# Palm-sized camera quadcopter for selfies

## Who and why
- Teenagers and families who want pictures of themselves from the air, indoors and in calm weather.
- They have never flown before. They will crash it and want to fly again at once.

## What it must do
- Send 720p video to a phone, with control out to 100 m in the open.
- Hover hands-off while the owner poses.
- Fly for 12 minutes on one battery.
- Let the owner swap the battery without tools and never the wrong way round.
- Recharge within 90 minutes in a 25 °C room, from a micro-USB B lead (mouth 6.9 x 1.85 mm).
- Show which way it faces in a dim room.
- Switch on and off with one button, which cuts the motors even if the software hangs. A blocked propeller must stop all four.
- Leave a place on each rotor mounting for a clip-on guard, sold separately.

## Limits
- At most 190 x 190 mm with the propellers turning, and 50 mm high.
- At most 110 g ready to fly.

## Abuse
- A hand leaning on the top: 30 N.
- A knock on the nose: 30 N.
- One rotor pressed down: 15 N.
- The battery stays in during a 100 g crash.

## Making it
- 200,000 a year.
- The maker is a plastics moulder with a hand assembly line.
- No mould may have more than two slides.
- There is no soldering on the final line. Boards and battery packs arrive finished.

The designer's answer:

## What 12 minutes and 110 g ask for

My first mass budget is 83 g. The pieces as shaped add up to about 95 g, an estimate until one is weighed, so I size the rotors for 95 g. Each must hold 24 gf in hover. At full throttle I expect 35 gf, and 4 x 35 / 95 gives 1.5 times the weight.

The abuse cases are those of the brief. For the battery, a pack of about 27.5 g at 100 g pulls with 27 N.

## Propeller size and drive

The 190 mm limit would admit 90 mm propellers. For equal thrust from similar blades, torque grows with diameter and speed falls with its square. The motor is a coreless 8.5 x 20 mm type: 35,000 rpm unloaded at 3.7 V, 5.6 A stalled, so 0.66 ohm.

| Option | Hover, each motor | Verdict |
|---|---|---|
| 67 mm, direct | 18,400 rpm, 1.38 A x 2.85 V = 3.9 W | chosen |
| 90 mm, direct | 10,200 rpm, 1.85 A x 2.3 V = 4.3 W | more copper loss |
| 90 mm, geared | less power | gears, a second shaft and bearings on every arm, where the knocks land |
| Brushless, direct | no brushes to wear | six power transistors a motor instead of one, and three motor leads an arm |

Each rotor needs 1.3 mN m in hover and 1.9 at full throttle; the motor stalls at 5.5. Its own two sleeve bearings carry the propeller. The rotors stand 99 mm apart across and 94 along, which leaves 27 mm between discs at the closest. Each diagonal turns one way, so yaw can be steered apart from roll.

## Arms without slides

Every arm is two plates that meet in a V at the motor pod and spread toward the body.

| Option | Why it wins or loses |
|---|---|
| Leaning plates with windows | chosen: straight pull |
| Upright plates with windows | eight windows facing several ways need more than two slides |
| Solid plates | stronger, but about 2 g heavier, and flight time has nothing to spare |

The plates lean 12.3°. In plan, the upper rail then lies wholly inward of the lower rail, and the mould halves meet in the window on 3° faces. The frame's only slide forms the nose.

The pod holds the motor between four crush ribs, 8.3 mm across for the 8.5 mm can, above ledges that take a push from above. A lug on the pod's outside is the guard's place.

## A battery that leaves by the tail

| Option | Why it wins or loses |
|---|---|
| Cased pack, sliding out of the tail | chosen |
| Door underneath | a 28 x 72 mm opening takes the place of the downward camera and video board |
| Fixed cell | no spare can be swapped in |

A 900 mAh cell lies in a welded case under the frame's deck, with 0.8 mm of room to swell. A rib under the case passes a keyway in the tail; upside down, the rib meets the deck.

The latch is a tongue in the lid, 18 mm wide and 1.1 thick, with its tab 17.2 mm from the root. Its catch stands 0.9 mm into a window in the deck. Freeing it takes 1.7 mm at the tab, about 4.4 N with ABS at 2,200 MPa. In the crash the catch bears 27 N / (5 x 0.9 mm²) = 6 MPa. The 2.1 mm strip of deck behind the window sees about 20 MPa as a 6 mm beam, against about 50 at yield for the frame's PC/ABS.

## Nose, top and button

The camera holder carries the 720p camera, its window and two headlamps. Two heels behind it stand 0.2 mm from the deck's edge. If they alone took the 30 N knock, they would bear 10 MPa.

Four canopy posts stand on the deck's ribs, beside the flight board. With the hand at y = -8, each front post takes at most 13.2 N on 2.07 mm², or 6.4 MPa.

The power button is a separate moulding on a hidden spring arm. A tongue cut in the 1 mm strip itself, 5.2 mm from the button's centre to its root, would reach at least 49 MPa at 0.4 mm of travel.

## Materials and processes

At 200,000 a year every shaped plastic piece is injection moulded.

| Piece | Material | What the process asks |
|---|---|---|
| Frame | PC/ABS | one slide; lead-channel lips strip off the core; a vent is drilled where the sprue stood |
| Canopy, strip, button | ABS | parting lines along rims and edges |
| Belly cover, camera holder | ABS | straight pull, the holder along the lens axis |
| Lens window | acrylic | polished halves, gate under the bezel |
| Propellers | PP | one mould for each hand |
| Feet | TPU | two jaws round the barb |
| Battery case and lid | ABS | a ridge on the lid's rim starts the ultrasonic weld |
| Flight and charge boards | FR4 | etched, placed, reflowed |
| Tape and barometer pads | foam | die cut |

Motors, cameras, video board, cell, connectors, switch, lamps, the charger's coil and fourteen 1.7 x 5 screws are bought.

## Power and leads

Four motors held to 3 A each, plus the video board, draw 12.4 A through a 15 A battery plug. The button toggles a hardware latch that cuts the motor supply without the controller. A shunt for each motor lets the controller detect a blocked rotor.

Motors and lamps arrive with plugs on. In each arm, the lower rail on the waist side has a channel that is open below, 0.95 mm wide and narrowed by lips to 0.5, behind which the 0.6 mm motor leads snap in. The plugs rise through the deck and press into the flight board from above. The receiver's 31 mm aerial is a quarter wave at 2.4 GHz.

## Assembly and service

1. Press lamps into feet, feet into pods, then motors into pods; lay the leads.
2. Fit the camera holder and video board to the belly cover, and screw the cover on.
3. Screw down the flight board and press in eleven plugs.
4. Screw on the canopy from below, through holes in the belly.
5. Slide in the pack and push on the propellers, matching the pips under the clockwise ones to those on their pods.

With the pack out, four screws release the canopy and give access to all eleven lead plugs.

## Check against the brief

| Target | Verdict |
|---|---|
| 190 x 190 x 50 mm | met: 166 x 161 x 45 |
| 110 g | to be tested: about 95 g as modelled, which leaves 15 g for the larger cell with its case and bay, and perhaps for thicker rails. At 110 g full thrust is only 4 x 35 / 110 = 1.3 times the weight, so the hover must be tested at the final weight |
| 12 minutes | missed narrowly: motors 4 x 1.06 A plus 0.42 A for the rest empties 0.9 Ah in 11.6 minutes, with no landing reserve. The pack needs a larger cell, sized for a reserve and for its own added mass; case, frame bay and crash pull grow with it |
| 90 minutes' charge at 25 °C | to be tested: about 80 with the small cell; the charger must give enough current to fill the larger one within 90. The lead's fit is met: the micro-USB B socket in the pack's tail has the 6.9 x 1.85 mm mouth |
| 720p video | to be tested: the camera gives 720p, and the Wi-Fi link must carry it |
| 100 m range, steady hover | to be tested; a downward camera and a barometer serve the hover |
| Facing seen in dim light | to be tested: two headlamps and four lit feet |
| Battery swap | to be tested: keyed, and the latch frees at 4.4 N, but the power plug's grip comes on top |
| One button | to be tested: about 3.3 N; the cut-off needs no software |
| Blocked propeller | to be tested: depends on firmware |
| Guard | lug provided; fit to be tested |
| 30 N on top | to be tested: the nose above the camera may see 25 MPa, acceptable for a moment but not for a lasting load |
| 30 N on nose | to be tested |
| 15 N on a rotor | to be tested: about 24 MPa at worst |
| Battery at 100 g | to be tested: holds toward the tail by the sums above; other directions are not worked out |
| Two slides, no line soldering | met: no mould has more than the feet's two jaws, and the frame's has one slide; motors, lamps, boards and packs arrive already soldered |

Two weak spots still need tests. The open arms save mass, but a hard fall onto one pod can crack one. Beginners will crash and want to fly on, so the frame is moulded in PC/ABS, which is tougher than ABS and adds 1.6 g. Drops onto a pod must show whether the rails need thickening too, at a cost in mass.

The other is the charger's heat. A linear charger would turn (5 - 3.7) V x 0.77 A = 1 W into heat. In a 35 °C room, on a 5.25 V supply, a charge could then take 100 minutes, and a peg under the board could reach 84 °C, slightly too warm for ABS in lasting use. Plastic must not soften beside a lithium cell, so the charge board has a switching charger, at the price of a coil and some board space. At an expected efficiency of 90% it loses 3.7 V x 0.77 A x (1 / 0.9 - 1) = 0.3 W. That should warm the peg by a third as much, to about 51 °C, which must be measured in such a room.

The model that follows still has the small cell. The bay has no length or width to spare, so a larger cell must be thicker, and moves the deck or the belly, with the latch, the power plug and the seams. The cell's size and these moves have yet to be worked out, and I will not release the model until they are made.

design.py (build123d, millimetres) builds the pieces and their assembly, and ends with product, the parts list, where each made piece names the folder of its shop programs. Its other words: bodies: what moves as one, the first standing still; joins: how the copies of a body hold; joints: a tree, each at 0 in the pose drawn; after: joints that move first; holds_by: the pair that keeps a setting, or hand, or load; stops: copies that meet at the end of a range; followers: pushed along until they touch; cables: drawn only; order: each copy with the way it comes from, and how far; show: about six seconds of the product at work; comes_out: pulls right out; limbs: a latch, tab or flap that bends as part of its piece; yearly: how many are made in a year; spec: the ratings, loads, sizes and flows of such a product; drives: what moves each axis; tools: tool points with their payload; balances: it walks, flies, swims or balances. Part 1 of 2:

FILE: design.py
"""Palm-sized camera quadcopter. Nose toward -y, floor at z = 0, origin under the middle of the rotors."""

import math
from functools import cache
from itertools import accumulate, pairwise
from typing import NamedTuple

from build123d import *


WALL, THIN_WALL, FRAME_WALL, RIB = 1.2, 1.1, 1.35, 1.0
DRAFT, RIB_DRAFT, SHUT_OFF, INSIDE_ROUND = 1.0, 0.7, 3.0, 0.4  # SHUT_OFF: where the mould's halves close on each other
SEAM_GAP, SLIDE_GAP = 0.1, 0.2
ON_BASE = (Align.CENTER, Align.CENTER, Align.MIN)

# Rotors
ROTOR_X, ROTOR_Y, HEIGHT = 49.5, 47, 45
FRONT, REAR = -1, 1
MOTOR_D, MOTOR_LENGTH, MOTOR_Z = 8.5, 20, 16.6  # coreless motor 8520
SHAFT_D, SHAFT_OUT = 1, 5.5
HUB_D, HUB_Z, HUB_WIDEST_Z, HUB_ROUND, DIMPLE_D, DIMPLE_DEPTH = 4.5, 37.4, 42.2, 0.8, 2.6, 1.2
HUB_BORE, HUB_GRIP_D = 1.1, 0.9  # three flats in the bore crush on the 1 mm shaft
PROP_D, BLADE_EDGE, TIP_ROUND, ROOT_BLEND = 67, 0.4, 3.6, 0.6
PIP_D, PIP_H, PIP_R = 1.4, 0.3, 7  # clockwise blades and the lugs of their pods carry a pip underneath
# side, end, and the blades' angle from +x
ROTORS = {"front left": (1, FRONT, 54), "rear left": (1, REAR, 126), "rear right": (-1, REAR, 53), "front right": (-1, FRONT, 128)}
# radius, half chord in plan, height of leading edge, of trailing edge, thickness, camber
BLADE = [(0.8, 1.7, 43.1, 41.2, 1.3, 0.1), (6, 3.2, 43.4, 40.8, 1.1, 0.35), (12, 3.75, 43.35, 40.9, 1.0, 0.45),
         (19, 3.75, 43.1, 41.25, 0.9, 0.4), (26, 3.15, 42.9, 41.7, 0.85, 0.3), (34, 1.85, 42.7, 42.25, 0.8, 0.1)]

# Pods and feet
POD_Z, POD_KNEE_Z, POD_RIM_Z = 5, 12, 27
POD_TIP_R, POD_KNEE_R, POD_RIM_R, POD_BORE_R = 4.3, 6, 5.8, 4.65
POD_STEP_Z, POD_WELL_R, POD_FLOOR_Z, POD_HOLE_R = 11, 3.3, 7, 2.8
MOTOR_SEAT_D, MOTOR_LEDGE_R = 8.3, 3.5  # across the crush ribs
PORT_W, PORT_FROM, PORT_TOP, PORT_TURN = 2.9, 4.05, 15.2, 14  # where the leads leave the pod; their plugs pass it
ARM_ANGLE = 38
RIM_NOTCH_W, RIM_NOTCH_DEPTH, RIM_NOTCH_ANGLE = 2.8, 0.8, 72
LUG_W, LUG_REACH, LUG_Z, LUG_THICK = 4.2, 8.5, 17.1, 1.4
LUG_BLEND = [(18.4, 7.3, 1.9), (19.3, 6.3, 1.8), (21.2, 5.55, 1.6)]  # height, reach, half width
FOOT_TOP_R, FOOT_SOLE_R, FOOT_ROUND = 4.2, 3.7, 0.7
FOOT_BARB, FOOT_GRIP, FOOT_STEM_Z, FOOT_LAMP_Z = 0.35, 0.1, 8.4, 6.6
LAMP_D, LAMP_FLANGE_D, LAMP_FLANGE, LAMP_LENGTH, LAMP_LEGS, LAMP_LEG_X = 3, 3.8, 1, 5.2, 4, 1.25  # T-1 lamp


class Plate(NamedTuple):
    """One of an arm's two leaning plates. u runs from the pod's axis toward the body, n outward from the V."""
    end: int
    side: int  # -1 toward the waist, 1 toward nose or tail
    angle: float
    length: float
    top: tuple  # height at the pod and at the body
    window: tuple  # from u, to u
    sill: float
    lintel: tuple


PLATES = {FRONT: (Plate(FRONT, -1, 43, 47, (25.1, 29.6), (11, 37.3), 17, (23.2, 25.8)),
                  Plate(FRONT, 1, 32.5, 36, (24.2, 27), (9.2, 27.5), 16.2, (21, 23.4))),
          REAR: (Plate(REAR, -1, 43, 47, (26, 30), (11, 37.3), 17, (23.3, 25.9)),
                 Plate(REAR, 1, 31, 38, (26, 29.7), (9.2, 27.8), 16.8, (22.6, 25.2)))}
PLATE_Z, PLATE_OUT, PLATE_LEAN, PLATE_THICK, RAIL_THICK = 12, 5.75, 12.3, 1.65, 1.6
RECESS_Z, RECESS_MARGIN, RECESS_DEPTH, RECESS_LEAN = 14.8, 2, 0.6, 15
CHANNEL_N, CHANNEL_W, CHANNEL_TOP, CHANNEL_MOUTH = 4.12, 0.95, 13.9, (6.2, 10.5)  # lead channel under the inner plate
LIP_U, LIP_LENGTH, LIP = (12, 21.5, 31, 40.5), 2.4, 0.22  # pairs of lips narrow it to 0.5, and the 0.6 motor leads snap in behind them
ENTRY_Y, ENTRY_W = {FRONT: 13.6, REAR: 12.9}, 1.1  # round-topped slit by which the leads enter the body

# Body. Half of its plan at the seam: nose, corner facet, side, taper, tail.
PLAN = [(0, -42.1), (16.2, -42.1), (20.4, -38.4), (20.4, 6), (17, 37), (0, 37)]
NOSE_BOW, NOSE_LEAN, SEAM_Z, FRAME_Z, CROWN_Z = 1.7, 4.7, 21.7, 10.3, 36
TAIL_Y = PLAN[-1][1]
SIDE_SETBACK = 0.7  # the wall inside each arm's V leans the other way
WAIST_X, WAIST_Z, WAIST_GAP = 18.1, 32, 0.16
# Side views, (y, z): the frame's rim, the canopy's top at CREASE_X, and its shoulder at CREASE_X and at the side.
RIM = [(-37.7, SEAM_Z), (-37.6, 23.8), (-36.9, 25.4), (-35, 26.4), (-17, 28.2), (18, 29.3), (38, 29.9)]
CREASE_X, CROWN = 16, 0.35
TOP = [(-42.2, 18), (-42.15, 22), (-42, 25), (-40.6, 28.5), (-37.2, 30.9), (-30, 32.1), (-19, 33), (0, 34.1), (12, 34.65), (21, 34.9), (28, 34.3), (34, 32.5), (41, 29.2)]
SHOULDER_TOP = [(-42.35, 18), (-42.3, 22), (-42.15, 25), (-40.7, 28.6), (-37.3, 31), (-30, 32.2), (-19, 33.1), (0, 33.8), (12, 33.9), (21, 33.7), (28, 33.2), (34, 32.5), (42, 31.4)]
SHOULDER_SIDE = [(-38.45, 18), (-38.4, 22), (-38.3, 24.2), (-37.4, 26.1), (-35.2, 27.1), (-29.4, 27.75), (-19, 28.6), (0, 29), (12, 28.7), (21, 28.1), (28, 27.5), (34, 26.9), (42, 26)]
PANEL_HALF, PANEL_TOP, PANEL_ROUND = 14.6, 24.5, 2.4
SLOT_X, SLOT_Z, SLOT_W, SLOT_H = 11.7, 20.7, 1.6, 3.8
NOTCH = [(0, 29), (5.2, 29), (9.6, 38), (0, 38)]  # half of the finger notch in the tail
STRIP_W, STRIP_NOSE_Y, STRIP_THICK = 10, -24, 1
STRIP_PEG_Y, STRIP_PEG_D = (-17, 2, 24.5), 1.6
BUTTON_Y, BUTTON_R, BUTTON_NECK, BUTTON_ROOT_Y, BUTTON_SLOT = 11.6, 3, 3, 16.8, 0.5  # a moulding of its own, with a seam at its root
SPRING_Z, SPRING_THICK, SPRING_ROOT_Y, SPRING_END_Y, BUTTON_GAP = 32.4, 1.1, 22.6, 26.4, 0.15  # the button's spring arm under the strip
SYMBOL_R, SYMBOL_LINE, SYMBOL_DEPTH = 1.7, 0.45, 0.2
LENS_Z, BEZEL_Y, BEZEL_D, BEZEL_ROUND, LENS_D, LENS_RISE = 16.6, -45, 12, 0.8, 8, 0.7
LENS_SEAT_Y, LENS_THICK, LENS_INDEX = BEZEL_Y + 1.5, 1.3, 1.49  # acrylic
ARCH_HALF, CHIN_Z, CHIN_TOP, CHIN_Y = 6.7, 7.2, 14, -42.4
BELLY_Z, BELLY_INSET, BELLY_RAKE = 5.5, 1.2, 45  # the underside

# Inside
DECK_Z, DECK_FRONT_Y = 21.65, -35
NOSE_BACK_Y = -41.2  # the bowed nose is flat inside, so that it is thickest where it bridges the camera
DECK_TOP, DECK_VENT_D = DECK_Z + FRAME_WALL, 4.5  # the vent is drilled where the sprue stood
PILOT_D, CLEAR_D, HEAD_ROOM_D, BOSS_D, SCREW_LENGTH = 1.35, 2, 3.8, 3.6, 5  # 1.7 mm thread-forming screws
CANOPY_SCREWS, CUP_TOP = [(16, -29.5), (13.1, 32.3)], 25.4
CANOPY_POST_X = (13.9, 16.1)  # four posts stand on the deck's middle ribs, beside the board
BELLY_SCREWS = [(16.05, -22.5), (16.05, 21.5)]
BOARD_SCREWS = [(10.5, -6), (10.5, 24)]
DECK_RIB_Y = (-24.4, -10.5, 10.5, BOARD_SCREWS[1][1])  # carry the arms' moment across the body
BOARD_Z, BOARD_THICK, BOARD_HALF, BOARD_Y = 25.8, 1, 13.5, (-27, 27)
BOARD_TONGUE_HALF, BOARD_TONGUE_Y, BOARD_CORNER = 4.2, -33.5, 1
BATTERY_LEAD_D, MOTOR_LEAD_D, SIGNAL_LEAD_D, LAMP_LEAD_D, RIBBON = 1.5, 0.6, 0.5, 0.45, 0.3  # stranded and insulated
AERIAL_AT, AERIAL_LENGTH, AERIAL_RISE = (-12, -2.2), 31, 4.6  # a quarter wave at 2.4 GHz
BOARD_TOP = BOARD_Z + BOARD_THICK
RISER_X, RISER_Y = (13.4, 16.4), (11.8, 19.4)  # deck openings for the arms' plugs
DUCT_WALL, DUCT_TOP, RAMP_END, RAMP_Z = 1.55, 17.5, (15.8, 30), 18  # walls between the leads and the pack, which they guide, and ramps that lead it to them
NOSE_WAY_X, NOSE_WAY_Y = (6.6, 13), -30.3  # deck openings for the nose's plugs, ahead of the bulkhead
SWITCH_Y, SWITCH_W, SWITCH_BODY, SWITCH_H, SWITCH_STEM_R, SWITCH_TRAVEL = BUTTON_Y, 4.5, 3, 5, 1.2, 0.25  # tactile switch TL3305B
BAROMETER_AT, BAROMETER_PAD, BAROMETER_WINDOW, PAD_CORNER = (9, 3), (6, 6, 2), 3, 0.5


class Connector(NamedTuple):
    """A Pico-EZmate header, into which its plug is pressed from above."""
    poles: int
    width: float
    height: float


POLE_PITCH, HEADER_Y, HEADER_FLOOR, PLUG_Y, PLUG_NECK = 1.2, (-2.5, 2), 0.25, (-2.9, 1.3), 0.8
MOTOR_LINK, LAMP_LINK, VIDEO_LINK = Connector(2, 4.2, 1.55), Connector(2, 4.5, 1.2), Connector(4, 6.6, 1.55)
SOCKET_X, MOTOR_SOCKET_Y, LAMP_SOCKET_Y, NOSE_SOCKET_Y, VIDEO_SOCKET_X = 10.5, 18.3, 12.9, -24, -3.9
# each socket's place and the way its leads leave, in degrees from -y
SOCKETS = {**{f"{name} motor": (side * SOCKET_X, end * MOTOR_SOCKET_Y, side * 90) for name, (side, end, _) in ROTORS.items()},
           **{f"{name} lamp": (side * SOCKET_X, end * LAMP_SOCKET_Y, side * 90) for name, (side, end, _) in ROTORS.items()},
           "left headlamp": (SOCKET_X, NOSE_SOCKET_Y, 0), "right headlamp": (-SOCKET_X, NOSE_SOCKET_Y, 0), "video": (VIDEO_SOCKET_X, NOSE_SOCKET_Y, 0)}
HOLDER_Y, HOLDER_BACK_Y, HOLDER_Z, HOLDER_HALF, HEEL_X = -39.4, -36.2, 10.2, 10.8, 3.6
HOLDER_SCREW, HOLDER_SEAT_Z, HOLDER_FOOT = (7.6, -35), 11.6, (5, 1.3)  # two slotted feet, screwed down on posts of the belly
CAMERA_W, CAMERA_BASE, CAMERA_BARREL_D, CAMERA_LENGTH = 8, 2.4, 6.6, 6.2
VIDEO_SIZE, VIDEO_Y, SHIELD_SIZE, TAPE_SIZE = (21, 32, 0.8), 2, (15, 18, 1.4), (18, 3.5, 1.5)
FLOW_W, FLOW_H, FLOW_Y, FLOW_LENS_D = 6, 3, 26, 3.6
RAIL_X, RAIL_Y, TAIL_RAIL_X, TAIL_RAIL_Y = 12.2, (-27, 27.5), 6.3, 23  # the pack slides on these from the tail wall on
VENT_PITCH, VENT_SIZE, INLET_W, INLET_Y, GILL_X, GILL_TOP = 3, (14, 1.6), 10, -18, 10.8, 8.9
HOOK_X, HOOK_Y, HOOK_Z = 6.4, -24, (7.8, 8.8)  # keep the video board's leads and aerial down
CELL_SIZE, CELL_Y, CELL_BOARD = (25, 52, 8), 4.5, (23, 3, 5)  # pouch cell 802550, 52 long over its protection board
PACK_HALF, PACK_Y, PACK_Z, PACK_SPLIT_Z, PACK_WALL = 14, -28.5, 10.4, 16, 1  # 25.8 x 8.8 inside: the cell may swell by a tenth
PACK_PEG, PACK_PEG_D, PACK_BOSS_D = (9, -24.6), 1.3, 3.4
BEAD_W, BEAD_H = 0.4, 0.3  # energy director on the lid's rim, drawn into the case's rim, with which it melts together
CELL_STOP_Y, GRIP_Y, GRIP = CELL_Y + CELL_SIZE[1] / 2 + 0.7 * TAPE_SIZE[2], (40, 42.4), 1
CHARGER_HALF, CHARGER_Y, CHARGER_Z, CHARGER_THICK, CHARGER_PEG, CHARGER_PEG_D = 12.6, (33.2, 42.9), 12.3, 0.8, (7.4, 40.4), 2.2  # its warm edge stands off the cell's stop
CHARGER_TOP, CHARGER_POST = CHARGER_Z + CHARGER_THICK, (10.6, 37)
CHARGE_LEADS, CHARGE_LAMP_X = {"plus": (11.2, 34.6), "minus": (-11.2, 34.6), "thermistor": (9.5, 34.6)}, 10.4
USB_SIZE, USB_MOUTH_Y = (7.5, 5, 2.5), 43.55  # micro-USB B receptacle, with the standard's 6.9 x 1.85 mouth
COIL_SIZE, COIL_Y = (2.5, 2, 1.2), 36  # of the switching charger, which keeps the board cooler than a linear one
PACK_TOP, CAP_HALF, CAP_END_Y = 21.3, 16.2, 44
LATCH_W, LATCH_ROOT_Y, LATCH_END_Y, LATCH_STROKE, TAB_Y, TAB_THICK, TAB_TOP = 18, 23, 41, 2.2, 40.2, 1.4, 24.3  # lets go at 4 N on its tab
CATCH_Y, CATCH_W, CATCH_LENGTH, CATCH_H, CATCH_GAP = 34.6, 5, 3, 1.25, 0.3
KEY_X, KEY_Y, KEY_H = 9.2, (-25.5, -14), 1.2  # keeps the pack from going in upside down, with its poles reversed
POWER_W, POWER_H, POWER_PITCH, POWER_FLANGE = 8, 4.4, 4, (10.4, 1.2)  # two-blade battery connector
POWER_PLUG_Y, POWER_PLUG_LENGTH, POWER_SOCKET_LENGTH, BLADE_CONTACT = -31, 4.4, 4, (0.8, 3.4, 2.8)
POWER_PIN_D, POWER_HOLE_D, PILLAR_Z = 1.3, 1.5, 17.6  # the plug is soldered under the flight board, and slides down between two pillars


def slope(degrees):
    return math.tan(math.radians(degrees))


def both_sides(places):
    return [(side * x, *rest) for x, *rest in places for side in (1, -1)]


def shifted(half, inward):
    """Half an outline with each edge moved inward by its own distance."""
    lines = []
    for a, b, distance in zip(half, half[1:], inward):
        normal = Vector(a[1] - b[1], b[0] - a[0]).normalized()
        lines.append((normal.X, normal.Y, normal.dot(Vector(a)) + distance))
    lines = [(1, 0, 0), *lines, (1, 0, 0)]
    return [((c * e - b * f) / (a * e - b * d), (a * f - c * d) / (a * e - b * d)) for (a, b, c), (d, e, f) in zip(lines, lines[1:])]


def whole(half):
    return half[1:-1] + [(-x, y) for x, y in half[-2:0:-1]]


def prism(*levels, bow=0):
    """A ruled solid through outlines (z, points); bow bends the closing edge toward -y."""
    with BuildPart() as part:
        for z, points in levels:
            with BuildSketch(Plane.XY.offset(z)):
                with BuildLine():
                    Polyline(*points, close=not bow)
                    if bow:
                        ThreePointArc(points[-1], (0, points[0][1] - bow), points[0])
                make_face()
        loft(ruled=True)
    return part.part


def block(x, y, z0, z1, draft=RIB_DRAFT):
    """A rectangular rib, post or core of that size at z0, which narrows toward z1."""
    corners = lambda d: [(min(x) + d, min(y) + d), (max(x) - d, min(y) + d), (max(x) - d, max(y) - d), (min(x) + d, max(y) - d)]
    return prism((z0, corners(0)), (z1, corners(abs(z1 - z0) * slope(draft))))


def pin(d, z0, z1, draft=DRAFT):
    """A round boss or core of diameter d at z0, which narrows toward z1."""
    tip = d / 2 - abs(z1 - z0) * slope(draft)
    return turned([(0, z0), (d / 2, z0), (tip, z1), (0, z1)])


def turned(profile):
    with BuildPart() as part:
        with BuildSketch(Plane.XZ.rotated((0, 0, 115))):
            Polygon(*profile, align=None)
        revolve(axis=Axis.Z)
    return part.part


def across(points, half=30):
    """A side view (y, z), extruded to both sides."""
    with BuildPart() as part:
        with BuildSketch(Plane.YZ):
            Polygon(*points, align=None)
        extrude(amount=half, both=True)
    return part.part


def about(middle, size):
    return middle - size / 2, middle + size / 2


# ---------------------------------------------------------------- the body's skin

def plan_at(z, wall=0.0, lean=1, setback=0.0):
    """The body's plan at height z. lean 1: the sides close in toward the top; -1: toward the bottom."""
    side = wall + setback + (z - (SEAM_Z if lean > 0 else FRAME_Z)) * slope(DRAFT) * lean - (0 if lean > 0 else (SEAM_Z - FRAME_Z) * slope(DRAFT))
    nose = wall + ((SEAM_Z - z) * slope(NOSE_LEAN) if z < SEAM_Z else (z - SEAM_Z) * slope(DRAFT) * lean)
    return shifted(PLAN, [nose, nose, side, side, side if wall else side - setback])


def hull(heights, **kind):
    return prism(*[(z, whole(plan_at(z, **kind))) for z in heights], bow=NOSE_BOW)


def side_view(x, points, floor):
    """A smooth top line through points (y, z), closed below. All views share one pace along the line, so that lofts stay fair."""
    pace = [0, *accumulate(math.dist(a, b) for a, b in pairwise(TOP))]
    with BuildSketch(Plane.YZ.offset(x)) as view:
        with BuildLine():
            add(Edge.make_spline([Vector(point) for point in points], parameters=pace))
            Polyline(points[-1], (points[-1][0], floor), (points[0][0], floor), points[0])
        make_face()
    return view.sketch


@cache
def crown(depth=0.0):
    """All under the canopy's top and nose, or so deep under them."""
    ways = [(Vector(b) - Vector(a)).normalized() for a, b in zip(TOP, TOP[1:])]
    ways = [(a + b).normalized() for a, b in zip(ways[:1] + ways, ways + ways[-1:])]
    points = [(y + depth * way.Y, z - depth * way.X) for (y, z), way in zip(TOP, ways)]
    views = []
    for x in (-24, 0, 24):
        rise = 1 - (x / CREASE_X) ** 2
        views.append(side_view(x, [(y - NOSE_BOW * rise, z + CROWN * rise) for y, z in points], FRAME_Z))
    with BuildPart() as part:
        loft(views)
    return part.part


@cache
def shoulders(depth=0.0):
    """All within the canopy's two bevelled shoulders, or so deep within them."""
    views = []
    for x in (-22, -13.5, 13.5, 22):
        t = (abs(x) - CREASE_X) / (PLAN[2][0] - CREASE_X)
        points = [(a[0] + (b[0] - a[0]) * t, a[1] + (b[1] - a[1]) * t) for a, b in zip(SHOULDER_TOP, SHOULDER_SIDE)]
        views.append(side_view(x - math.copysign(depth * math.sqrt(2), x), points, BELLY_Z))
    with BuildPart() as part:
        loft(views, ruled=True)
    return part.part


@cache
def under_rim(gap=0.0):
    """The frame's side of the seam with the canopy: the rim and the nose panel."""
    with BuildPart() as part:
        add(across([(-70, 0), (-70, SEAM_Z + gap), *[(y - gap, z + gap) for y, z in RIM], (70, RIM[-1][1] + gap), (70, 0)], 60))
        with BuildSketch(Plane.XZ.offset(-RIM[0][0] + 1)) as panel:
            Polygon(*both_sides([(PANEL_HALF + gap + 0.1, SEAM_Z - 2)]), *both_sides([(-PANEL_HALF - gap, PANEL_TOP + gap)]), align=None)
            fillet(panel.vertices().group_by(Axis.Y)[-1], PANEL_ROUND)
        extrude(amount=32)
    return part.part


def plate_face(z):
    return PLATE_OUT - (z - PLATE_Z) * slope(PLATE_LEAN)


def waist_face(z):
    return WAIST_X + (WAIST_Z - z) * slope(DRAFT)


def waists(*levels):
    """The two hollows between front and rear arm, from levels (z, x of the waist, n of the inner plates)."""
    angle = math.radians(PLATES[REAR][0].angle)
    y_at = lambda x, n: ROTOR_Y - (ROTOR_X - x) * math.tan(angle) - n / math.cos(angle)
    left = prism(*[(z, [(x, -y_at(x, n)), (23, -y_at(23, n)), (23, y_at(23, n)), (x, y_at(x, n))]) for z, x, n in levels])
    return [left, left.mirror(Plane.YZ)]


def waist_walls(grow=0.0, lean=1):
    """The waists with their walls, as the room above the deck sees them."""
    back = lambda z: grow + (WAIST_Z - z) * slope(DRAFT) * lean
    return waists(*[(z, WAIST_X - FRAME_WALL - back(z), plate_face(WAIST_Z) - THIN_WALL - back(z)) for z in (DECK_TOP, CROWN_Z + 2)])


def tail_notch(z0, z1, wall=0.0, lean=1):
    grown = lambda z: -wall - (z - RIM[-1][1]) * slope(DRAFT) * lean
    return prism(*[(z, whole(shifted(NOTCH, [grown(z), grown(z), -1]))) for z in (z0, z1)])


# ---------------------------------------------------------------- arms and pods

def on_plate(plate, shape):
    """From a plate's (u, n, z) to the frame, on its left side."""
    shape = shape.mirror(Plane.XZ) if plate.side * plate.end > 0 else shape
    return Location((ROTOR_X, plate.end * ROTOR_Y, 0), 180 + plate.end * plate.angle) * shape


def on_pod(end):
    """A left pod's place, with +x pointing outward along its arm."""
    return Location((ROTOR_X, end * ROTOR_Y, 0), end * ARM_ANGLE)


def recess_face(plate, z):
    """The recess round the window. Above the window it stands nearly upright, and runs out in the plate's face."""
    low, high = min(z, plate.lintel[0]), max(z - plate.lintel[0], 0)
    return plate_face(RECESS_Z) - RECESS_DEPTH - (low - RECESS_Z) * slope(RECESS_LEAN) - high * slope(SHUT_OFF)


def rail_face(plate, z):
    """The inner face of the lower rail, and above the sill the slope on which the mould's halves meet. It passes just outside the upper rail, so the window needs no slide."""
    low, high = max(plate.sill - z, 0), max(z, plate.sill)
    return recess_face(plate, plate.lintel[0]) + 0.04 + (plate.lintel[0] - high) * slope(SHUT_OFF) + low * slope(RIB_DRAFT)


def along_plate(section, u0, u1):
    with BuildPart() as part:
        with BuildSketch(Plane.YZ.offset(u0)):
            Polygon(*section, align=None)
        extrude(amount=u1 - u0, dir=(1, 0, 0))
    return part.part


def through_plate(outline, n0=-3, n1=8):
    with BuildPart() as part:
        with BuildSketch(Plane.XZ.offset(-n0)):
            Polygon(*outline, align=None)
        extrude(amount=n1 - n0, dir=(0, 1, 0))
    return part.part


def inner_section(plate):
    lintel = plate.lintel[0]
    return [*[(rail_face(plate, z), z) for z in (PLATE_Z, plate.sill)], (recess_face(plate, lintel) - RAIL_THICK, lintel), (plate_face(WAIST_Z) - WALL, WAIST_Z)]


def window(plate, half):
    """The part of the window that the upper (1) or the lower (-1) mould half forms, with that half's draft."""
    (u0, u1), (z0, z1), lean = plate.window, plate.lintel, 0.15
    low, high = (0, lean) if half > 0 else (lean, 0)
    rise = (z1 - z0) / (u1 - u0)
    floor = plate.sill if half > 0 else PLATE_Z
    with BuildPart() as part:
        add(through_plate([(u0 - low, floor), (u1 + low, floor), (u1 + high, z1 + rise * high), (u0 - high, z0 - rise * high)], 0))
        add(along_plate([*[(rail_face(plate, z), z) for z in (0, plate.sill, 40)], (half * 20, 40), (half * 20, 0)], 0, 50), mode=Mode.INTERSECT)
    return part.part


def round_topped(y, width, top):
    """The section of a slot that is open below, with draft."""
    with BuildSketch() as section:
        with Locations((y, FRAME_Z)):
            Trapezoid(width + 2 * (PLATE_Z + 1 - FRAME_Z) * slope(RIB_DRAFT), top - FRAME_Z, 90 - RIB_DRAFT, align=(Align.CENTER, Align.MIN))
        fillet(section.vertices().group_by(Axis.Y)[-1], width / 2 - 0.03)
    return section.sketch


def on_inner_plate(end, u, n, z, side=1):
    angle = math.radians(PLATES[end][0].angle)
    return Vector(side * (ROTOR_X - u * math.cos(angle) + n * math.sin(angle)), end * (ROTOR_Y - u * math.sin(angle) - n * math.cos(angle)), z)


def entry_u(end):
    """Where the channel meets the slit into the body."""
    angle = math.radians(PLATES[end][0].angle)
    return (ROTOR_Y - ENTRY_Y[end] - CHANNEL_N * math.cos(angle)) / math.sin(angle)


def lead_channel(end):
    """Open below, so that leads are laid in with their plugs on: a mouth toward the pod's port, the run along the lower rail with its lips, and the slit through the body's wall."""
    with BuildPart() as run:
        with BuildSketch(Plane.YZ.offset(CHANNEL_MOUTH[0])):
            add(round_topped(CHANNEL_N, CHANNEL_W, CHANNEL_TOP))
        extrude(amount=entry_u(end) + 0.2 - CHANNEL_MOUTH[0])
        add(block(CHANNEL_MOUTH, (1, CHANNEL_N), FRAME_Z, CHANNEL_TOP, 0))
        for side in (1, -1):
            root, tip = (CHANNEL_N + side * (CHANNEL_W / 2 + d) for d in (0.05, -LIP))
            add([along_plate([(root, PLATE_Z + 0.02), (tip, PLATE_Z + 0.2), (root, PLATE_Z + 0.6)], *about(u, LIP_LENGTH)) for u in LIP_U], mode=Mode.SUBTRACT)
    corner = on_inner_plate(end, entry_u(end), CHANNEL_N, 0)
    with BuildPart() as slit:
        with BuildSketch(Plane.YZ.offset(corner.X + 0.2)):
            add(round_topped(corner.Y, ENTRY_W, CHANNEL_TOP + 0.4))
        extrude(amount=RISER_X[1] - corner.X)
    return [on_plate(PLATES[end][0], run.part), slit.part]


def arm_plate(plate):
    (u0, u1), (top0, top1), m = plate.window, plate.top, RECESS_MARGIN
    with BuildPart() as part:
        add(along_plate([(PLATE_OUT, PLATE_Z), (plate_face(WAIST_Z), WAIST_Z), *inner_section(plate)[::-1]], 0, plate.length))
        add(through_plate([(0, PLATE_Z), (plate.length, PLATE_Z), (plate.length, top1), (0, top0)]), mode=Mode.INTERSECT)
        add(prism(*[(z, [(u0 - m - d, recess_face(plate, z)), (u1 + m + d, recess_face(plate, z)), (u1 + m + d, 8), (u0 - m - d, 8)])
                    for z in (RECESS_Z, plate.lintel[0], WAIST_Z) for d in [(z - RECESS_Z) * slope(DRAFT)]]), mode=Mode.SUBTRACT)
        add([window(plate, 1), window(plate, -1)], mode=Mode.SUBTRACT)
    return part.part


@cache
def arm_room(end):
    """The V between an arm's plates, which widens downward."""
    sides = []
    for plate in PLATES[end]:
        section = [(rail_face(plate, FRAME_Z), FRAME_Z), *inner_section(plate)[1:], (-25, WAIST_Z), (-25, FRAME_Z)]
        sides.append(on_plate(plate, along_plate(section, 1, 55)))
    pod_r = lambda z: POD_RIM_R - 0.04 - (POD_RIM_Z - z) * slope(RIB_DRAFT)
    with BuildPart() as part:
        add(sides[0])
        add(sides[1], mode=Mode.INTERSECT)
        add(on_pod(end) * through_plate([(0, FRAME_Z), (0, POD_RIM_Z - 0.3), (-50, WAIST_Z - 0.5), (-50, FRAME_Z)], -30, 30), mode=Mode.INTERSECT)
        add(on_pod(end) * turned([(0, 0), (pod_r(0), 0), (pod_r(40), 40), (0, 40)]), mode=Mode.SUBTRACT)
        add(hull((FRAME_Z, SEAM_Z, CROWN_Z), lean=-1, setback=SIDE_SETBACK), mode=Mode.SUBTRACT)
    return part.part


def pod_undercuts(end):
    """The relief under the guard lug, and the port for the leads, which is turned toward their channel."""
    lug_r, under = POD_RIM_R - 0.05, FRAME_Z - 2
    relief = block((lug_r - 1.5, LUG_REACH + 1), about(0, LUG_W + 2 * (LUG_Z - under) * slope(SHUT_OFF)), under, LUG_Z, SHUT_OFF)
    levels = ((POD_Z, (POD_Z - POD_STEP_Z) * slope(RIB_DRAFT)), (POD_STEP_Z, 0), (PORT_TOP, (PORT_TOP - POD_STEP_Z) * slope(SHUT_OFF)))
    port = prism(*[(z, [(-PORT_FROM - d, d - PORT_W / 2), (-PORT_FROM - d, PORT_W / 2 - d), (d - 7, PORT_W / 2 - d), (d - 7, d - PORT_W / 2)]) for z, d in levels])
    return [relief.cut(turned([(0, 0), (lug_r - 0.2, 0), (lug_r, LUG_Z), (0, LUG_Z)])), Rot(0, 0, end * PORT_TURN) * port]


def pod_bore():
    """With four sharp crush ribs, whose crests have no draft and end in ledges under the motor."""
    step_r = POD_BORE_R - (POD_RIM_Z - POD_STEP_Z) * slope(RIB_DRAFT)
    seat_r, root_r = MOTOR_SEAT_D / 2, POD_BORE_R + 0.5
    wedge = lambda half: [(seat_r, 0), (root_r, -half), (root_r, half)]
    with BuildPart() as rib:
        add(prism((MOTOR_Z, wedge(0.72)), (POD_RIM_Z, wedge(0.45))))
        add(turned([(0, POD_RIM_Z - 1.6), (seat_r - 0.1, POD_RIM_Z - 1.6), (POD_BORE_R + 0.05, POD_RIM_Z - 0.3), (POD_BORE_R + 0.05, POD_RIM_Z), (0, POD_RIM_Z)]), mode=Mode.SUBTRACT)
        add(block((MOTOR_LEDGE_R, root_r), about(0, FRAME_WALL + 0.15), POD_STEP_Z, MOTOR_Z))
    with BuildPart() as part:
        add(turned([(0, POD_Z), (POD_HOLE_R + 0.35, POD_Z), (POD_HOLE_R + 0.05, POD_Z + 0.4), (POD_HOLE_R, POD_FLOOR_Z - 0.2), (POD_HOLE_R, POD_FLOOR_Z), (POD_WELL_R - 0.08, POD_FLOOR_Z),
                    (POD_WELL_R, POD_STEP_Z), (step_r, POD_STEP_Z), (POD_BORE_R, POD_RIM_Z), (0, POD_RIM_Z)]))
        with PolarLocations(0, 4, 45):
            add(rib.part, mode=Mode.SUBTRACT)
    return part.part


def pod():
    with BuildPart() as part:
        add(turned([(0, POD_Z), (POD_TIP_R, POD_Z), (POD_KNEE_R, POD_KNEE_Z), (POD_RIM_R, POD_RIM_Z), (0, POD_RIM_Z)]))
        with BuildSketch(Plane.XY.offset(LUG_Z)) as lug:
            Rectangle(LUG_REACH, LUG_W - 0.1, align=(Align.MIN, Align.CENTER))
            fillet(lug.vertices().group_by(Axis.X)[-1], 1.2)
        extrude(amount=LUG_THICK, taper=3)
        add(prism(*[(z, [(0, -half), (reach, -half), (reach, half), (0, half)]) for z, reach, half in LUG_BLEND]))
        notch = block((POD_BORE_R - 1, POD_RIM_R + 1), about(0, RIM_NOTCH_W), POD_RIM_Z, POD_RIM_Z - RIM_NOTCH_DEPTH, 10)
        add([Rot(0, 0, side * RIM_NOTCH_ANGLE) * notch for side in (1, -1)], mode=Mode.SUBTRACT)
    return part.part


def arm(end):
    with BuildPart() as part:
        add(on_pod(end) * pod())
        add([on_pod(end) * cut for cut in (pod_bore(), *pod_undercuts(end))], mode=Mode.SUBTRACT)
        add(arm_room(end), mode=Mode.SUBTRACT)
        for plate in PLATES[end]:
            add(on_plate(plate, arm_plate(plate).cut(pin(2 * POD_BORE_R + 1, 0, CROWN_Z, 0))))
    return part.part


def pip(z):
    return pin(PIP_D + 0.2, z + 0.3, z - PIP_H, 20)


# ---------------------------------------------------------------- the frame

@cache
def battery_bay():
    """The room under the deck, open below and at the tail, with the bosses, walls and pillars that hang in it."""
    guide_x, (ramp_x, ramp_y), ramp_from = PACK_HALF + SLIDE_GAP - 0.05, RAMP_END, BELLY_SCREWS[1][1]
    with BuildPart() as fittings:
        with Locations(*BELLY_SCREWS):
            add(pin(BOSS_D + 0.25, DECK_Z, FRAME_Z, RIB_DRAFT))
        add(block((BELLY_SCREWS[0][0], 21), about(BELLY_SCREWS[0][1], 2.6), DECK_Z, FRAME_Z))
        # a duct for each arm's leads, between a screw boss and a web under the deck's rib
        for web_y, (_, boss_y) in zip(DECK_RIB_Y[1:3], BELLY_SCREWS):
            add(block((guide_x, guide_x + DUCT_WALL), (web_y, boss_y), DECK_Z, FRAME_Z, 0.5))
            add(block((guide_x, 19), about(web_y, FRAME_WALL), DECK_Z, FRAME_Z, 0.5))
        add(prism(*[(z, [(guide_x + d, ramp_from), (17.5, ramp_from), (16.5, ramp_y), (ramp_x + d, ramp_y)]) for z, d in ((DECK_Z, 0), (RAMP_Z, 0.06))]))
        # the bulkhead before the pack, and a pillar for the edge of the battery plug's flange
        add(block((POWER_W / 2 + 0.6, PACK_HALF - SLIDE_GAP), (NOSE_WAY_Y, NOSE_WAY_Y + DUCT_WALL), DECK_Z, FRAME_Z, 0.5))
        add(block((POWER_W / 2 - 0.4, NOSE_WAY_X[0]), about(POWER_PLUG_Y, 3.8), DECK_Z, PILLAR_Z))
    with BuildPart() as part:
        add(hull((FRAME_Z, DECK_Z), wall=SIDE_SETBACK + FRAME_WALL))
        add(block((-25, 25), (DECK_FRONT_Y - 0.6, 50), FRAME_Z, DECK_Z, SHUT_OFF), mode=Mode.INTERSECT)
        add(waists(*[(z, waist_face(z) - FRAME_WALL, plate_face(z) - PLATE_THICK) for z in (FRAME_Z, DECK_Z)]), mode=Mode.SUBTRACT)
        add(block(about(0, 2 * guide_x + 0.4), (30, TAIL_Y + 2), FRAME_Z, DECK_Z))
        add(mirrored(fittings.part.solids()), mode=Mode.SUBTRACT)
        with Locations(*both_sides(BELLY_SCREWS)):
            add(pilot(FRAME_Z, SCREW_LENGTH - 0.4))
        with Locations(*both_sides(CANOPY_SCREWS)):
            add(pin(HEAD_ROOM_D, DECK_Z, CUP_TOP - WALL))
    return part.part


def pilot(z, depth):
    """A screw's pilot hole with its lead-in, from z upward (or downward, if depth is negative)."""
    way = math.copysign(1, depth)
    return turned([(0, z), (PILOT_D / 2 + 0.25, z), (PILOT_D / 2, z + way * 0.35), (PILOT_D / 2 - abs(depth) * slope(RIB_DRAFT), z + depth), (0, z + depth)])


@cache
def board_room():
    """The room above the deck and in the nose, open above, with its ribs and bosses."""
    with BuildPart() as part:
        add(hull((FRAME_Z, SEAM_Z, CROWN_Z), wall=FRAME_WALL, lean=-1, setback=SIDE_SETBACK))
        add(across([(NOSE_BACK_Y, FRAME_Z), (DECK_FRONT_Y - 0.58, FRAME_Z), (DECK_FRONT_Y + 0.08, DECK_TOP), (50, DECK_TOP), (50, 40), (NOSE_BACK_Y - 0.4, 40)]), mode=Mode.INTERSECT)
        add([*waist_walls(), tail_notch(DECK_TOP, CROWN_Z, FRAME_WALL, -1)], mode=Mode.SUBTRACT)
        add([block((-22, 22), about(y, FRAME_WALL + 0.05), DECK_TOP, BOARD_Z) for y in DECK_RIB_Y], mode=Mode.SUBTRACT)
        with Locations(*both_sides(BOARD_SCREWS)):
            add(pin(BOSS_D + 0.1, DECK_TOP, BOARD_Z), mode=Mode.SUBTRACT)
        with Locations(*both_sides(CANOPY_SCREWS)):
            add(pin(HEAD_ROOM_D + 2 * THIN_WALL + 0.1, DECK_TOP, CUP_TOP + 0.6), mode=Mode.SUBTRACT)
            add(pin(BOSS_D + 0.6, CUP_TOP + 0.6, CUP_TOP, 18))
    return part.part


def plug_ways():
    """What is cored from above to below the deck: the battery plug's seat, and a dip in each duct's wall that lets the arm's plugs up."""
    flange_w, flange_t = POWER_FLANGE
    dips = [block((RISER_X[0], RISER_X[1] - 0.3), [end * y for y in RISER_Y], DECK_TOP, DUCT_TOP, SHUT_OFF) for end in PLATES]
    return [block(about(0, POWER_W + 0.45), about(POWER_PLUG_Y, POWER_PLUG_LENGTH + 0.4), DECK_TOP, PILLAR_Z),
            block(about(0, flange_w + 0.3), about(POWER_PLUG_Y, flange_t + 0.2), DECK_TOP, PILLAR_Z, 0.5), *mirrored(dips)]


def deck_openings():
    """Ways for the plugs and the battery plug's blades, the latch's window and the screw holes, all cored from above."""
    holes = [block(about(0, CATCH_W + 1), (CATCH_Y - CATCH_LENGTH - CATCH_GAP, CATCH_Y + CATCH_GAP), DECK_TOP, DECK_Z),
             block(about(0, POWER_PITCH + 1.6), (POWER_PLUG_Y, POWER_PLUG_Y + POWER_PLUG_LENGTH / 2 + BLADE_CONTACT[1] + 0.25), DECK_TOP, DECK_Z)]
    for side in (1, -1):
        holes.append(block([side * x for x in NOSE_WAY_X], (DECK_FRONT_Y - 1, NOSE_WAY_Y), DECK_TOP, DECK_Z))
        holes += [block([side * x for x in RISER_X], [end * y for y in RISER_Y], DECK_TOP, DECK_Z, SHUT_OFF) for end in PLATES]
    holes += [Pos(at) * pilot(BOARD_Z, DECK_Z - BOARD_Z) for at in both_sides(BOARD_SCREWS)]
    holes += [Pos(at) * pin(CLEAR_D + 0.05, CUP_TOP, CUP_TOP - WALL) for at in both_sides(CANOPY_SCREWS)]
    return holes + [Pos(at) * pin(1.7, DECK_TOP, FRAME_Z + SCREW_LENGTH + 1) for at in both_sides(BELLY_SCREWS)]


def nose_openings():
    """The arch round the camera's bezel, and the two headlamp slots."""
    with BuildPart() as part:
        with BuildSketch(Plane.XZ.offset(39)):
            with Locations((0, LENS_Z)):
                Circle(BEZEL_D / 2 + 0.25)
            Polygon(*both_sides([(ARCH_HALF, FRAME_Z)]), *both_sides([(0.4 - ARCH_HALF, CHIN_TOP + SEAM_GAP)]), align=None)
            Polygon(*both_sides([(BEZEL_D / 2 + 0.3, CHIN_TOP)]), *both_sides([(-BEZEL_D / 2 - 0.2, LENS_Z)]), align=None)
            with Locations(*both_sides([(SLOT_X, SLOT_Z)])):
                SlotOverall(SLOT_H, SLOT_W, rotation=90)
        extrude(amount=8)
    return part.part


def rounded(shape, radius, way=-1):
    """With the edges of its lowest (-1) or highest (1) face rounded."""
    return shape.fillet(radius, (shape.faces().sort_by(Axis.Z)[0 if way < 0 else -1]).edges())


def mirrored(shapes):
    return [*shapes, *[shape.mirror(Plane.YZ) for shape in shapes]]


@cache
def make_frame():
    with BuildPart() as waist_tops:
        add(waist_walls())
        add(shoulders(), mode=Mode.INTERSECT)
        add(under_rim())
    with BuildPart() as frame:
        add(hull((FRAME_Z, SEAM_Z, CROWN_Z)))
        add(waist_tops.part, mode=Mode.INTERSECT)
        add([*waists(*[(z, waist_face(z), plate_face(z)) for z in (FRAME_Z, CROWN_Z)]), tail_notch(DECK_TOP, CROWN_Z)], mode=Mode.SUBTRACT)
        for end in PLATES:
            add(mirrored([arm_room(end)]), mode=Mode.SUBTRACT)
            add(mirrored([arm(end)]))
            add(mirrored(lead_channel(end)), mode=Mode.SUBTRACT)
        add(battery_bay(), mode=Mode.SUBTRACT)
        add(board_room(), mode=Mode.SUBTRACT)
        add(deck_openings(), mode=Mode.SUBTRACT)
        add(plug_ways(), mode=Mode.SUBTRACT)
        add([ROTOR_AT[name] * Pos(LUG_REACH - 1.2, 0) * pip(LUG_Z) for name in CLOCKWISE])
        add(nose_openings(), mode=Mode.SUBTRACT)
        with Locations((0, 0, DECK_TOP)):
            Hole(DECK_VENT_D / 2, FRAME_WALL)
    return frame.part


# ---------------------------------------------------------------- canopy and button strip

def strip_plan(grow=0.0, z0=SEAM_Z + 3):
    with BuildPart() as part:
        with BuildSketch(Plane.XY.offset(z0)):
            SlotCenterPoint((0, 15), (0, STRIP_NOSE_Y + STRIP_W / 2), STRIP_W + 2 * grow)
        extrude(amount=CROWN_Z + 2 - z0)
    return part.part


def sunk(depth):
    return Pos(0, 0, -depth) * crown()


def canopy_cuts():
    return [*waist_walls(WAIST_GAP, -1), tail_notch(SEAM_Z, CROWN_Z + 2)]


@cache
def canopy_room():
    """The hollow under the canopy, with the floor of the strip's recess and the tail's skirt."""
    with BuildPart() as part:
        add(crown(WALL))
        add(shoulders(WALL), mode=Mode.INTERSECT)
        add(strip_plan(SEAM_GAP + WALL).cut(sunk(STRIP_THICK + THIN_WALL)), mode=Mode.SUBTRACT)
        add(tail_notch(SEAM_Z, CROWN_Z + 2, WALL), mode=Mode.SUBTRACT)
    return part.part


def canopy_sides():
    outline = lambda z: whole(shifted([(0, -50), (PLAN[2][0], -50), *PLAN[3:]], [0] + [(z - SEAM_Z) * slope(DRAFT)] * 3))
    return prism(*[(z, outline(z)) for z in (SEAM_Z - 1, CROWN_Z + 1)])


def button_way():
    """The opening in the floor of the strip's recess, for the button and its arm."""
    r = BUTTON_R + BUTTON_SLOT
    with BuildPart() as part:
        with BuildSketch(Plane.XY.offset(CUP_TOP)):
            with Locations((0, (BUTTON_Y - r + SPRING_END_Y + 0.4) / 2)):
                RectangleRounded(2 * r, SPRING_END_Y + 0.4 - BUTTON_Y + r, 2)
        extrude(amount=12)
    return part.part


@cache
def make_canopy():
    with BuildPart() as bosses:
        with Locations(*both_sides(CANOPY_SCREWS)):
            add(pin(BOSS_D + 0.3, CROWN_Z, CUP_TOP))
        add(mirrored([block(CANOPY_POST_X, about(y, WALL), CROWN_Z, BOARD_Z, 0.5) for y in DECK_RIB_Y[1:3]]))
        add(crown(WALL / 2), mode=Mode.INTERSECT)
        add(shoulders(WALL / 2), mode=Mode.INTERSECT)
    with BuildPart() as canopy:
        add(crown())
        add(shoulders(), mode=Mode.INTERSECT)
        add(canopy_sides(), mode=Mode.INTERSECT)
        add(under_rim(SEAM_GAP), mode=Mode.SUBTRACT)
        add(canopy_room(), mode=Mode.SUBTRACT)
        add(canopy_cuts(), mode=Mode.SUBTRACT)
        add(strip_plan(SEAM_GAP).cut(sunk(STRIP_THICK)), mode=Mode.SUBTRACT)
        add(button_way(), mode=Mode.SUBTRACT)
        with Locations(*[(0, y) for y in STRIP_PEG_Y[:2]]):
            add(pin(STRIP_PEG_D + 0.3, CROWN_Z, CUP_TOP, RIB_DRAFT), mode=Mode.SUBTRACT)
        add(bosses.part)
        for x, y in both_sides(CANOPY_SCREWS):
            with Locations((x, y)):
                add(pilot(CUP_TOP, crown_height(y, x) - WALL - 0.25 - CUP_TOP), mode=Mode.SUBTRACT)
    return canopy.part


def crown_height(y, x=0):
    return max(point.Z for point, _ in crown().find_intersection_points(Axis((x, y, 0), (0, 0, 1))))


def keyhole(grow, end_gap):
    with BuildPart() as part:
        with BuildSketch(Plane.XY.offset(CUP_TOP)):
            with Locations((0, BUTTON_Y)):
                Circle(BUTTON_R + grow)
                Rectangle(BUTTON_NECK + 2 * grow, BUTTON_ROOT_Y - BUTTON_Y - end_gap, align=(Align.CENTER, Align.MIN))
        extrude(amount=12)
    return part.part


@cache
def make_button_strip():
    anchor_y, anchor_z = STRIP_PEG_Y[-1], SPRING_Z + SPRING_THICK
    with BuildPart() as strip:
        add(strip_plan())
        add(crown(), mode=Mode.INTERSECT)
        add([sunk(STRIP_THICK), block((-10, 10), (NOTCH[0][1], 60), SEAM_Z, 40, 0)], mode=Mode.SUBTRACT)
        add(keyhole(BUTTON_SLOT, 0), mode=Mode.SUBTRACT)
        for y in STRIP_PEG_Y:
            with Locations((0, y)):
                add(pin(STRIP_PEG_D, crown_height(y) - 0.6, crown_height(y) - 2.5))
        add(block(about(0, 4.4), (SPRING_ROOT_Y, SPRING_END_Y), crown_height(anchor_y) - 0.6, anchor_z))
    return strip.part

@cache
def make_power_button():
    with BuildPart() as symbol:
        with BuildSketch(Plane.XY.offset(CUP_TOP)):
            with Locations((0, BUTTON_Y)):
                Circle(SYMBOL_R + SYMBOL_LINE / 2)
                Circle(SYMBOL_R - SYMBOL_LINE / 2, mode=Mode.SUBTRACT)
                Rectangle(1.5, 3, align=(Align.CENTER, Align.MIN), mode=Mode.SUBTRACT)
                Rectangle(SYMBOL_LINE, SYMBOL_R + 0.6, align=(Align.CENTER, Align.MIN))
        extrude(amount=12)
        add(sunk(SYMBOL_DEPTH), mode=Mode.SUBTRACT)
    with BuildPart() as button:
        add(keyhole(0, SEAM_GAP))
        add(crown(), mode=Mode.INTERSECT)
        add(block((-5, 5), (0, 20), SEAM_Z, SPRING_Z + SPRING_THICK + 0.2, 0), mode=Mode.SUBTRACT)
        add(symbol.part, mode=Mode.SUBTRACT)
        add(block(about(0, BUTTON_NECK), (BUTTON_ROOT_Y - SEAM_GAP - WALL, BUTTON_ROOT_Y - SEAM_GAP), SPRING_Z, SPRING_Z + 1.5, 0))
        with BuildSketch(Plane.XY.offset(SPRING_Z)):
            with Locations((0, SPRING_END_Y)):
                Rectangle(BUTTON_NECK, SPRING_END_Y - BUTTON_ROOT_Y + 0.5, align=(Align.CENTER, Align.MAX))
                Rectangle(4.4, SPRING_END_Y - SPRING_ROOT_Y - 0.2, align=(Align.CENTER, Align.MAX))
            with Locations((0, STRIP_PEG_Y[-1])):
                Circle(STRIP_PEG_D / 2 + 0.04, mode=Mode.SUBTRACT)
        extrude(amount=SPRING_THICK)
        with Locations((0, SWITCH_Y)):
            add(pin(1.8, SPRING_Z + 1.5, BOARD_TOP + SWITCH_H + BUTTON_GAP))
    return button.part


# ---------------------------------------------------------------- propellers and feet

def blade_lines(half_chord, lead, trail, thick, camber):
    """Upper and lower line of a section, each from the leading edge over the middle to the trailing edge."""
    middle, crest = (lead + trail) / 2 + camber, thick / 2 * math.hypot(1, (lead - trail) / half_chord / 2)
    return [[(half_chord, lead + side * BLADE_EDGE / 2), (0, middle + side * crest), (-half_chord, trail + side * BLADE_EDGE / 2)] for side in (1, -1)]


@cache
def make_propeller_ccw():
    with BuildPart() as blade:
        for radius, *section in BLADE:
            upper, lower = blade_lines(*section)
            with BuildSketch(Plane.YZ.offset(radius)):
                with BuildLine():
                    Spline(*upper)
                    Line(upper[-1], lower[-1])
                    Spline(*lower[::-1])
                    Line(lower[0], upper[0])
                make_face()
        loft()
        with BuildSketch(Plane.XY.offset(HUB_Z)) as plan:
            Polygon((0, -9), (PROP_D / 2 - 3, -9), (PROP_D / 2, -1), (PROP_D / 2, 1), (PROP_D / 2 - 3, 9), (0, 9), align=None)
            fillet(plan.vertices().group_by(Axis.X)[-1], TIP_ROUND)
        extrude(amount=HEIGHT - HUB_Z, mode=Mode.INTERSECT)
    r, bore_top = HUB_D / 2, MOTOR_Z + MOTOR_LENGTH + SHAFT_OUT
    with BuildPart() as propeller:
        with BuildSketch(Plane.XZ) as hub:
            Polygon((HUB_BORE / 2 + 0.25, HUB_Z), (r - 0.15, HUB_Z), (r, HUB_WIDEST_Z), (r - 0.05, HEIGHT), (0, HEIGHT), (0, bore_top),
                    (HUB_BORE / 2, bore_top), (HUB_BORE / 2, HUB_Z + 0.4), align=None)
            fillet(hub.vertices().group_by(Axis.Y)[-1].sort_by(Axis.X)[-1], HUB_ROUND)
            with Locations((0, HEIGHT - DIMPLE_DEPTH + DIMPLE_D / 2)):
                Circle(DIMPLE_D / 2, mode=Mode.SUBTRACT)
        revolve(axis=Axis.Z)
        with PolarLocations(0, 3):
            add(across([(HUB_GRIP_D / 2, bore_top), (HUB_GRIP_D / 2, HUB_Z + 0.9), (HUB_BORE / 2 + 0.05, HUB_Z + 0.5), (HUB_BORE / 2 + 0.05, bore_top)], 0.4))
        with PolarLocations(0, 2):
            add(blade.part)
        fillet(propeller.edges(Select.NEW), ROOT_BLEND)
    return propeller.part


@cache
def make_propeller_cw():
    with BuildPart() as propeller:
        add(mirror(make_propeller_ccw(), Plane.XZ, mode=Mode.PRIVATE))
        under = min(point.Z for point, _ in propeller.part.find_intersection_points(Axis((PIP_R, 0, 0), (0, 0, 1))))
        with PolarLocations(PIP_R, 2):
            add(pip(under))
    return propeller.part


def foot_pocket():
    seat_z = FOOT_LAMP_Z - LAMP_FLANGE
    return [(LAMP_FLANGE_D / 2 + 0.15, FOOT_STEM_Z), (LAMP_FLANGE_D / 2 + 0.05, seat_z), (LAMP_D / 2 - FOOT_GRIP, seat_z), (LAMP_D / 2 - FOOT_GRIP, 2.2), (0.7, WALL), (0, WALL)]


@cache
def make_foot():
    stem_r = POD_HOLE_R - 0.02
    with BuildPart() as foot:
        with BuildSketch(Plane.XZ) as section:
            Polygon((0, 0), (FOOT_SOLE_R, 0), (FOOT_TOP_R, POD_Z), (stem_r, POD_Z), (stem_r, POD_FLOOR_Z), (POD_HOLE_R + FOOT_BARB, POD_FLOOR_Z + 0.1),
                    (POD_HOLE_R + FOOT_BARB, POD_FLOOR_Z + 0.4), (stem_r - 0.1, FOOT_STEM_Z), *foot_pocket(), align=None)
            fillet(section.vertices().group_by(Axis.Y)[0].sort_by(Axis.X)[-1], FOOT_ROUND)
        revolve(axis=Axis.Z)
    return foot.part


# ---------------------------------------------------------------- belly cover and camera

def tray(wall=0.0):
    """The belly's outside, or its hollow."""
    inset = lambda z: wall + BELLY_INSET * (FRAME_Z - z) / (FRAME_Z - BELLY_Z)
    rake = lambda z: 0.3 + wall / math.cos(math.radians(BELLY_RAKE)) + (FRAME_Z - z) * slope(BELLY_RAKE)
    heights = (BELLY_Z + wall, FRAME_Z)
    plan = plan_at(FRAME_Z, lean=-1, setback=SIDE_SETBACK)
    with BuildPart() as part:
        add(prism(*[(z, whole(shifted(plan, [rake(z)] * 2 + [inset(z)] * 3))) for z in heights], bow=NOSE_BOW))
        add(waists(*[(z, waist_face(FRAME_Z) - inset(z), plate_face(FRAME_Z) - inset(z)) for z in heights]), mode=Mode.SUBTRACT)
    return part.part


def chin(wall=0.0):
    """The keel under the camera, or its hollow."""
    levels = ((CHIN_Z + wall, ARCH_HALF - 1.4 - 0.6 * wall, CHIN_Y + 0.3 + wall), (FRAME_Z, ARCH_HALF - 0.15 - wall, CHIN_Y + 1.2 * wall))
    return prism(*[(z, [(-x, y), (x, y), (x, CHIN_Y + 5), (-x, CHIN_Y + 5)]) for z, x, y in levels])


def along_lens(shape, y=0.0):
    """From a shape along +z to the camera's axis, pointing aft from y."""
    return Pos(0, y, LENS_Z) * Rot(-90, 0, 0) * shape


def belly_holes():
    """All that is cored from below: screw seats, a driver's way to the canopy screws, vents, the undersides of the hooks, and the flow camera's eye."""
    floor, seat = BELLY_Z + WALL, FRAME_Z - WALL
    holes = [Pos(at) * turned([(0, BELLY_Z), (HEAD_ROOM_D / 2, BELLY_Z), (HEAD_ROOM_D / 2 - 0.1, seat), (CLEAR_D / 2, seat), (CLEAR_D / 2, FRAME_Z), (0, FRAME_Z)])
             for at in both_sides(BELLY_SCREWS)]
    holes += [block((x, 1.4 * x), about(y, HEAD_ROOM_D + 0.1), BELLY_Z, seat, DRAFT) for x, y in both_sides(BELLY_SCREWS[1:])]
    holes += [Pos(at) * pin(HEAD_ROOM_D - 0.3, BELLY_Z, floor) for at in both_sides(CANOPY_SCREWS)]
    # The video board's shield lies on a grille. The rotors' wash draws air in ahead of the board, over its back and out by gills through rails and flanks.
    slot = lambda x, y, top: block(x, about(y, VENT_SIZE[1]), BELLY_Z, top, SHUT_OFF)
    holes += [slot(about(0, VENT_SIZE[0]), VIDEO_Y + k * VENT_PITCH, floor) for k in range(-2, 3)]
    holes += [slot(about(0, INLET_W), INLET_Y - k * VENT_PITCH, floor) for k in range(4)]
    holes += mirrored([slot((GILL_X, 20), VIDEO_Y + k * VENT_PITCH, GILL_TOP) for k in range(-2, 3)])
    holes += mirrored([block((HOOK_X - 0.2, RAIL_X - WALL / 2 + 0.1), about(HOOK_Y, 2.4), BELLY_Z, HOOK_Z[0], SHUT_OFF)])
    return holes + [Pos(0, FLOW_Y) * pin(FLOW_LENS_D + 1, BELLY_Z, floor, 18)]


def keyway():
    return block(about(KEY_X, RIB + 1), (TAIL_Y - 4, TAIL_Y + 1), FRAME_Z, PACK_Z - KEY_H - 0.4)


@cache
def make_belly_cover():
    floor, (post_x, post_y) = BELLY_Z + WALL, HOLDER_SCREW
    with BuildPart() as inside:
        add(mirrored([block((RAIL_X, 21), about(y, HEAD_ROOM_D + 2.4), floor, FRAME_Z) for _, y in BELLY_SCREWS]))
        add(mirrored([block(about(TAIL_RAIL_X, THIN_WALL), (TAIL_RAIL_Y, TAIL_Y), floor, FRAME_Z)]))
        # posts for the camera holder's feet, with webs that locate its plate
        add(mirrored([Pos(HOLDER_SCREW) * pin(BOSS_D + 0.2, floor - 0.5, HOLDER_SEAT_Z), block(about(post_x, WALL), (HOLDER_Y - 1.35, post_y), floor - 0.5, HOLDER_SEAT_Z)]))
        add(tray(WALL / 2) + block((-20, 20), (CHIN_Y, 0), FRAME_Z, SEAM_Z), mode=Mode.INTERSECT)
    with BuildPart() as cradle:
        add(prism(*[(z, [(-x, y), (x, y), (x, y + thick), (-x, y + thick)]) for z, x, y, thick in
                    ((FRAME_Z, ARCH_HALF - 0.15, CHIN_Y, 1.2 * WALL), (CHIN_TOP, ARCH_HALF - 0.5, CHIN_Y + 0.1, WALL))]))
        add(along_lens(pin(BEZEL_D + 0.2, 0, 6, 0), BEZEL_Y), mode=Mode.SUBTRACT)
    with BuildPart() as belly:
        add([rounded(tray(), 1), chin()])
        add([rounded(tray(WALL), INSIDE_ROUND), chin(WALL)], mode=Mode.SUBTRACT)
        add([inside.part, cradle.part])
        add(mirrored([block(about(RAIL_X, WALL), RAIL_Y, floor, FRAME_Z), block((HOOK_X, RAIL_X), about(HOOK_Y, 2), *HOOK_Z)]))
        # lips that locate the cover inside the waist
        lip_x = waist_face(FRAME_Z) - FRAME_WALL - SEAM_GAP
        add(mirrored([block((lip_x - 2, lip_x), about(VIDEO_Y + k * VENT_PITCH, WALL), floor - 0.5, FRAME_Z + 1.4, 1.5) for k in (-1.5, 0.5)]))
        add(block(about(0, 2 * HOLDER_HALF), about(HOLDER_Y + WALL / 2, WALL + 0.3), HOLDER_SEAT_Z, HOLDER_Z - SLIDE_GAP, 5), mode=Mode.SUBTRACT)
        with Locations(*both_sides([HOLDER_SCREW])):
            add(pilot(HOLDER_SEAT_Z, HOLDER_FOOT[1] - SCREW_LENGTH - 0.8), mode=Mode.SUBTRACT)
        # stops for the video board, and the flow camera's pocket
        add(mirrored([block((RAIL_X - 2.1, RAIL_X), about(VIDEO_Y + way * (VIDEO_SIZE[1] / 2 + 0.7), RIB + 0.1), floor, floor + 2.2) for way in (1, -1)]))
        add(block(about(0, FLOW_W + 2.5), about(FLOW_Y, FLOW_W + 2.5), floor, floor + 1.8))
        add(block(about(0, FLOW_W + 0.3), about(FLOW_Y, FLOW_W + 0.3), floor + 1.8, floor), mode=Mode.SUBTRACT)
        add([*belly_holes(), keyway()], mode=Mode.SUBTRACT)
    return belly.part


def side_x(y):
    """The belly's half width at its rim."""
    _, _, (front_x, _), (_, knee_y), (tail_x, tail_y), _ = plan_at(FRAME_Z, lean=-1, setback=SIDE_SETBACK)
    return front_x + (tail_x - front_x) * max(y - knee_y, 0) / (tail_y - knee_y)


def holder_front_pocket():
    return along_lens(turned([(0, 0), (LENS_D / 2 + 0.3, 0), (LENS_D / 2 + SEAM_GAP, 0.3), (LENS_D / 2 + SEAM_GAP, 1.5), (2.8, 1.5), (2.3, 2.5), (0, 2.5)]), BEZEL_Y)
